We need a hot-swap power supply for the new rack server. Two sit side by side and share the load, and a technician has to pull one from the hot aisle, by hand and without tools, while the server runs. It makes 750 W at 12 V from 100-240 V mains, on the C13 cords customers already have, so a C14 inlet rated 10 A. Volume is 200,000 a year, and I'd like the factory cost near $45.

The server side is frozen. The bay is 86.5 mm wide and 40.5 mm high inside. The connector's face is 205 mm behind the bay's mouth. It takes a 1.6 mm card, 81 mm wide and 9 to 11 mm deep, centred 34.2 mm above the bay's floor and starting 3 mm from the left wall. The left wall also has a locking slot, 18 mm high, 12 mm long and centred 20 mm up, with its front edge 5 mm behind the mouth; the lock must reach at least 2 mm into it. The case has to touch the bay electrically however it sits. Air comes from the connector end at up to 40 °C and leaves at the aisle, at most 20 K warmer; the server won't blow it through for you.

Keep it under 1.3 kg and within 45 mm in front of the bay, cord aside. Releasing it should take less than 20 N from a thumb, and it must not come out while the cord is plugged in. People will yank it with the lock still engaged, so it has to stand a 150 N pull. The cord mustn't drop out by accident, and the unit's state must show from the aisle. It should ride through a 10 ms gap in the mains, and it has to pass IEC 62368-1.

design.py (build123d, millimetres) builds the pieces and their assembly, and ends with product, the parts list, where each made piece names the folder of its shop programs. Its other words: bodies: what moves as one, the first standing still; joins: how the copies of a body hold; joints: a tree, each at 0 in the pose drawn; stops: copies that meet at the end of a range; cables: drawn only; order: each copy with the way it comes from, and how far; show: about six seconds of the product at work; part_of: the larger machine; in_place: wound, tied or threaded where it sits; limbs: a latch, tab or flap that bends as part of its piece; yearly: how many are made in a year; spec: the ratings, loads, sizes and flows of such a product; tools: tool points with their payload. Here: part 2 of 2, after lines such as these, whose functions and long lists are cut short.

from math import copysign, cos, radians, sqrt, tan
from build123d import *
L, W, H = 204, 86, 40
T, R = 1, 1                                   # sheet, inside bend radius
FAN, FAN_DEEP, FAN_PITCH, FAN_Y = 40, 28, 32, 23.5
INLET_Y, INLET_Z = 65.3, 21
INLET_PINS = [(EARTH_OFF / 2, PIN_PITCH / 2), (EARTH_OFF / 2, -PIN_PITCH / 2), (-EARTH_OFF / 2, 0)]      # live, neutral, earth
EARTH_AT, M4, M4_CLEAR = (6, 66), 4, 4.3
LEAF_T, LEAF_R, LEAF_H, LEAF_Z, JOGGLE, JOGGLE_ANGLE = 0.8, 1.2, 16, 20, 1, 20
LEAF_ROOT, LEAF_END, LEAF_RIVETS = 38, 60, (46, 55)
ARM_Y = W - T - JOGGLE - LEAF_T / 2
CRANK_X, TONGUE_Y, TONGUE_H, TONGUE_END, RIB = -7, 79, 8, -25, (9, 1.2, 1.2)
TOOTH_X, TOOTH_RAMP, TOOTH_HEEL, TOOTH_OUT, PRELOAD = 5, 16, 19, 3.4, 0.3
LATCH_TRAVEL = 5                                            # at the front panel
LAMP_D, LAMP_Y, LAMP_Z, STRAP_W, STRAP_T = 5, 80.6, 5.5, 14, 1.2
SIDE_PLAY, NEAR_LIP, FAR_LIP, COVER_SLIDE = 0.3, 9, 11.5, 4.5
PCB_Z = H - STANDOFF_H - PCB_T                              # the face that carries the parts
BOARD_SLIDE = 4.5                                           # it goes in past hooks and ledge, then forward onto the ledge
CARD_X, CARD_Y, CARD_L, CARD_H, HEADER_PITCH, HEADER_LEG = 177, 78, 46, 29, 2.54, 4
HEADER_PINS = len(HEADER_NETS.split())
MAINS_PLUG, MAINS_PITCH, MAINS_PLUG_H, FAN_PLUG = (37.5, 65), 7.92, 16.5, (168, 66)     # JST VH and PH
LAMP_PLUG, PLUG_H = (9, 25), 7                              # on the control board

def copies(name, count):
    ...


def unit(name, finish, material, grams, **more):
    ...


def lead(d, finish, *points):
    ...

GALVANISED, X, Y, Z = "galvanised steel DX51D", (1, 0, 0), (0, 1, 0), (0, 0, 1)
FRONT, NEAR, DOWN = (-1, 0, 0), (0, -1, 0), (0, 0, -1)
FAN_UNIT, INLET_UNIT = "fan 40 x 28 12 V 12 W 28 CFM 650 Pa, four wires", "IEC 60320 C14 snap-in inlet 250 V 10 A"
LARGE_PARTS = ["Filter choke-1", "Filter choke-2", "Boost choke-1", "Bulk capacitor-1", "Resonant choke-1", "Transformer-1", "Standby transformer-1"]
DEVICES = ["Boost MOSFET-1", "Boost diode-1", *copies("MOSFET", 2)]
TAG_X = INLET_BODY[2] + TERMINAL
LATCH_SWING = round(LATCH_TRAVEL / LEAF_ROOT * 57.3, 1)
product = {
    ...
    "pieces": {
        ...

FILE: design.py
        "Earth lug": unit("ring terminal M4 for 1 mm2", "tin", "brass", 0.6),
        "Strap": unit("hook-and-loop cable strap 14 x 100", "#1c1d21 fabric", "fabric", 2),
        "Lamp": unit("panel LED 3 mm, green and amber, common anode, 2 V 20 mA, snap-in holder for a 5 mm hole", "#3c4a3c plastic", "PC", 0.5),
        "Inlet": unit(INLET_UNIT, "black plastic", "PA6-GF30 V0", 7),

        "Inlet pin": unit(INLET_UNIT, "nickel", "brass", 1), "Inlet earth pin": unit(INLET_UNIT, "nickel", "brass", 1),
        "Fan": unit(FAN_UNIT, "black plastic", "PBT-GF30 V0", 38), "Fan rotor": unit(FAN_UNIT, "black plastic", "PBT-GF30 V0", 12),
        "Pin header": unit(f"right-angle pin header 1 x {HEADER_PINS}, 2.54", "black plastic", "brass", 2),
        "Sink pin": unit("knurled solder pin 2 x 8, tinned", "tin", "brass", 0.2),
        "Bridge": unit("bridge rectifier GBJ2506 600 V 25 A, 15 W", "black plastic", "epoxy", 7),
        "Boost MOSFET": unit("MOSFET 600 V 60 mOhm TO-247, 11 W", "black plastic", "epoxy", 6),
        "MOSFET": unit("MOSFET 600 V 120 mOhm TO-220F, 6 W", "black plastic", "epoxy", 2),
        "Thermistor": unit("NTC thermistor 470k B4700, epoxy-coated disc 4 x 2.5", "black plastic", "epoxy", 0.2),
        "Boost diode": unit("SiC diode 650 V 8 A TO-220F, 4 W", "black plastic", "epoxy", 2),
        "Filter choke": unit("common-mode ring choke 2 x 3 mH 10 A", "copper", "ferrite", 25),
        "Boost choke": unit("powder ring choke 300 uH 10 A", "copper", "ferrite", 60),
        "Bulk capacitor": unit("electrolytic capacitor 470 uF 450 V 105 C, 30 x 40", "#3a2420 plastic", "aluminium", 42),
        "Resonant choke": unit("ferrite choke 18 uH 6 A, 25 A peak", "#d8b820 plastic", "ferrite", 14),
        "Transformer": unit("ferrite transformer PQ35/25, 16:1:1, 110 uH, reinforced insulation", "#d8b820 plastic", "ferrite", 120),
        "Standby transformer": unit("flyback transformer EF20, 12 V 2 A, reinforced insulation", "#d8b820 plastic", "ferrite", 12),
    },
    "bodies": {"case": ["Chassis-1"], "rotor": ["Fan rotor-1"]},
    "joins": [
        *[[c, "Chassis-1", "press"] for c in (*copies("Standoff", 5), "Earth stud-1")],      # clinched
        ["Inlet-1", "Chassis-1", "snap"], ["Lamp-1", "Chassis-1", "snap"],
        *[["Light guide-1", c, "glue"] for c in ("Chassis-1", "Lamp-1")],
        ["Thumb cap-1", "Latch leaf-1", "snap"],            # pressed over barbs that bite into its plain pocket
        ["Strap-1", "Handle-1", "tie"],                     # it closes on itself by its hooks
        *[[leg, ring, "weld"] for leg in copies("Guard leg", 2) for ring in ("Outer ring-1", "Inner ring-1")],      # resistance welds
        *[[f"Sink pin-{k + 1}", "Bridge sink-1" if k < 2 else "Switch sink-1", "press"] for k in range(4)],
        *[[c, "Main board-1", "solder"] for c in (*LARGE_PARTS, *DEVICES, "Bridge-1", "Thermistor-1", "Pin header-1", *copies("Sink pin", 4))],
        ["Pin header-1", "Control board-1", "solder"], *[["Thermistor-1", c, "glue"] for c in ("Bridge sink-1", "Switch sink-1")],
        *[[c, "Main board-1", "glue"] for c in ("Bulk capacitor-1", "Boost choke-1", "Transformer-1", "Control board-1", "Gap pad-1")],
        *[[c, "Chassis-1", "glue"] for c in ("Top liner-1", *copies("Bumper", 2), "Rating label-1", "Warning label-1")], ["Floor liner-1", "Cover-1", "glue"],
    ],
    "joints": [{"name": "fan", "type": "hinge", "on": "case", "moves": "rotor", "at": [T, FAN_Y, H / 2], "axis": X}],
    # The leaf bows from its first rivet and doesn't hinge: at the stop its teeth lie 0.6 inside the wall's face
    "limbs": [{"name": "latch", "of": "Latch leaf-1", "box": [[TONGUE_END - 1, TONGUE_Y - 2, -LEAF_H], [LEAF_ROOT, W + TOOTH_OUT + 1, LEAF_H]],
               "at": [LEAF_ROOT, ARM_Y, 0], "axis": Z, "range": [0, LATCH_SWING], "with": ["Thumb cap-1"]}],
    "stops": [{"joint": "latch", "at": LATCH_SWING, "between": ["latch", "Chassis-1"]}],
    "cables": [                                             # mains, earth, lamp and fan
        # The mains wires are soldered to the inlet beforehand, and hang in a loop to their plug
        *[lead(2.4, colour, ((TAG_X, INLET_Y + y, INLET_Z + z), X), ((TAG_X + 6.5, INLET_Y + y + 5 * s, 11), DOWN),
               ((MAINS_PLUG[0], MAINS_PLUG[1] + s * MAINS_PITCH / 2, PCB_Z - MAINS_PLUG_H), Z)) for colour, (y, z), s in zip(("brown plastic", "blue plastic"), INLET_PINS, (1, -1))],
        lead(2.4, "#7cb518 plastic", ((TAG_X, INLET_Y + INLET_PINS[2][0], INLET_Z), X), ((TAG_X + 5, INLET_Y - 3, 30), Z), ((EARTH_AT[0] + 11.5, EARTH_AT[1], H - T - 2), FRONT)),
        # Lamp and fan wires have reinforced insulation, and are tied together and glued to the chokes
        *[lead(1.4, colour, ((9, LAMP_Y + s, LAMP_Z), X), ((24 + s, 66, 4), NEAR), ((40, 52 + s, 5), X), ((125, 52 + s, 5), X), ((160, 56 + s, 5), X),
               ((CARD_X + LAMP_PLUG[0] - 4 / 3 * s, CARD_Y - PLUG_H, PCB_Z - LAMP_PLUG[1]), Y)) for colour, s in (("yellow plastic", 1.5), ("red plastic", 0), ("green plastic", -1.5))],
        # Two of the fan's four wires as they leave the hub; all four go on in the black sleeve
        *[lead(1.1, colour, ((T + 1.5, FAN_Y + y, H / 2 + 10.5), Z), ((T + 1.5, FAN_Y + y + 4, H / 2 + 17), Z)) for colour, y in (("#d0202a plastic", 1.5), ("#2a50d0 plastic", 3))],
        lead(2.6, "black plastic", ((T + 18, FAN_Y + FAN / 2, 10), Y), ((40, 48.4, 5), X), ((125, 48.4, 5), X), ((155, 51, 5.5), X), ((*FAN_PLUG, PCB_Z - PLUG_H), Z)),
    ],
    "order": [
        {"put": ["Chassis-1"]},
        {"put": [*copies("Standoff", 5), "Earth stud-1"], "from": Z, "travel": 10},
        {"put": ["Earthing spring-1"], "from": DOWN, "travel": 45},
        {"put": ["Earthing spring-2"], "path": [[0, 15, 0], [0, 0, -35]]},
        {"put": ["Spring rivet-1", "Spring rivet-2"], "from": Z, "travel": 10},
        {"put": ["Spring rivet-3", "Spring rivet-4"], "from": NEAR, "travel": 10},
        {"put": ["Latch leaf-1"], "path": [[0, 0.3 - LATCH_TRAVEL, 0], [-75, 0, 0]]},
        {"put": copies("Leaf rivet", 2), "from": Y, "travel": 10},
        *[{"put": [c], "path": [[0, 0, -15], [15, 0, 0], [0, 0, -30]]} for c in ("Earth washer-1", "Earth lug-1", "Earth washer-2", "Earth nut-1")],
        {"put": ["Lamp-1"], "from": FRONT, "travel": 15},   # its holder; the wired LED clicks in from behind
        {"put": ["Handle-1"], "from": FRONT, "travel": 15},
        {"put": copies("Handle screw", 2), "from": X, "travel": 220},
        {"put": ["Inlet-1", *copies("Inlet pin", 2), "Inlet earth pin-1"], "from": FRONT, "travel": 60},
        {"put": ["Thumb cap-1"], "from": FRONT, "travel": 20},
        {"put": ["Light guide-1"], "from": FRONT, "travel": 20},
        {"put": ["Fan-1", "Fan rotor-1"], "from": Z, "travel": 45},
        {"group": "guard", "steps": [{"put": ["Outer ring-1", "Inner ring-1"]}, {"put": copies("Guard leg", 2), "from": FRONT, "travel": 10}]},
        {"put": ["@guard"], "from": FRONT, "travel": 45},
        {"put": copies("Fan screw", 4), "from": FRONT, "travel": 45},
        {"put": copies("Bumper", 2), "from": DOWN, "travel": 45},
        {"put": ["Top liner-1"], "path": [[0, 0, -4], [L, 0, 0]]},
        {"group": "bridge", "steps": [{"put": ["Bridge sink-1"]}, {"put": ["Sink pin-1", "Sink pin-2"], "from": Z, "travel": 10},
                                      {"put": ["Bridge-1"], "from": Y, "travel": 10}, {"put": ["Device screw-1"], "from": Y, "travel": 12}]},
        {"group": "switches", "steps": [{"put": ["Switch sink-1"]}, {"put": ["Sink pin-3", "Sink pin-4"], "from": Z, "travel": 10},
                                        {"put": ["Thermal pad-1"], "from": Y, "travel": 10}, {"put": DEVICES, "from": Y, "travel": 10},
                                        {"put": copies("Device washer", 4), "from": Y, "travel": 10},
                                        {"put": [*copies("Device screw", 4)[1:], "Long device screw-1"], "from": Y, "travel": 12}]},
        {"group": "control", "steps": [{"put": ["Control board-1"]}, {"put": ["Pin header-1"], "from": NEAR, "travel": 10}]},
        {"group": "board", "steps": [{"put": ["Main board-1"]}, *[{"put": [g], "from": DOWN, "travel": 35} for g in ("@bridge", "@switches", "@control")],
                                     {"put": [*LARGE_PARTS, "Thermistor-1"], "from": DOWN, "travel": 35}, {"put": ["Gap pad-1"], "from": Z, "travel": 10}]},
        {"put": ["@board"], "path": [[BOARD_SLIDE, 0, 0], [0, 0, -45]]},
        {"put": copies("Board screw", 5), "from": DOWN, "travel": 45},
        {"group": "cover", "steps": [{"put": ["Cover-1"]}, {"put": ["Floor liner-1"], "from": Z, "travel": 40}]},
        {"put": ["@cover"], "path": [[COVER_SLIDE, 0, 0], [0, 0, -40]]},
        {"put": ["Cover screw-1"], "from": DOWN, "travel": 10},
        {"put": ["Cover screw-2", "Cover screw-3"], "from": Y, "travel": 10},
        {"put": ["Rating label-1", "Warning label-1"], "from": Z, "travel": 10},
        {"put": ["Strap-1"], "in_place": "wound"},
    ],
    "show": [{"light": True, "seconds": 0.5}, {"move": {"fan": 2160}, "seconds": 3, "steady": True}, {"light": False, "seconds": 0.5},
             {"move": {"latch": LATCH_SWING}, "seconds": 1}, {"move": {"latch": 0}, "seconds": 1}],
    "spec": {
        "volts": 230, "watts": 750, "grams": 1000,          # the input is 100 to 240 V, and the watts are the output's
        "mates": [["Inlet-1", "C14"], ["Fan-1", "fan 40"]],
        "swap": {"pull": FRONT, "grip": "Handle-1", "release": "latch", "tools": False},
        "air": {"in": X, "watts": 112, "rise": 15, "inlet": 40},
        "loads": [{"on": "Handle-1", "newtons": 150, "way": FRONT}],
    },
}
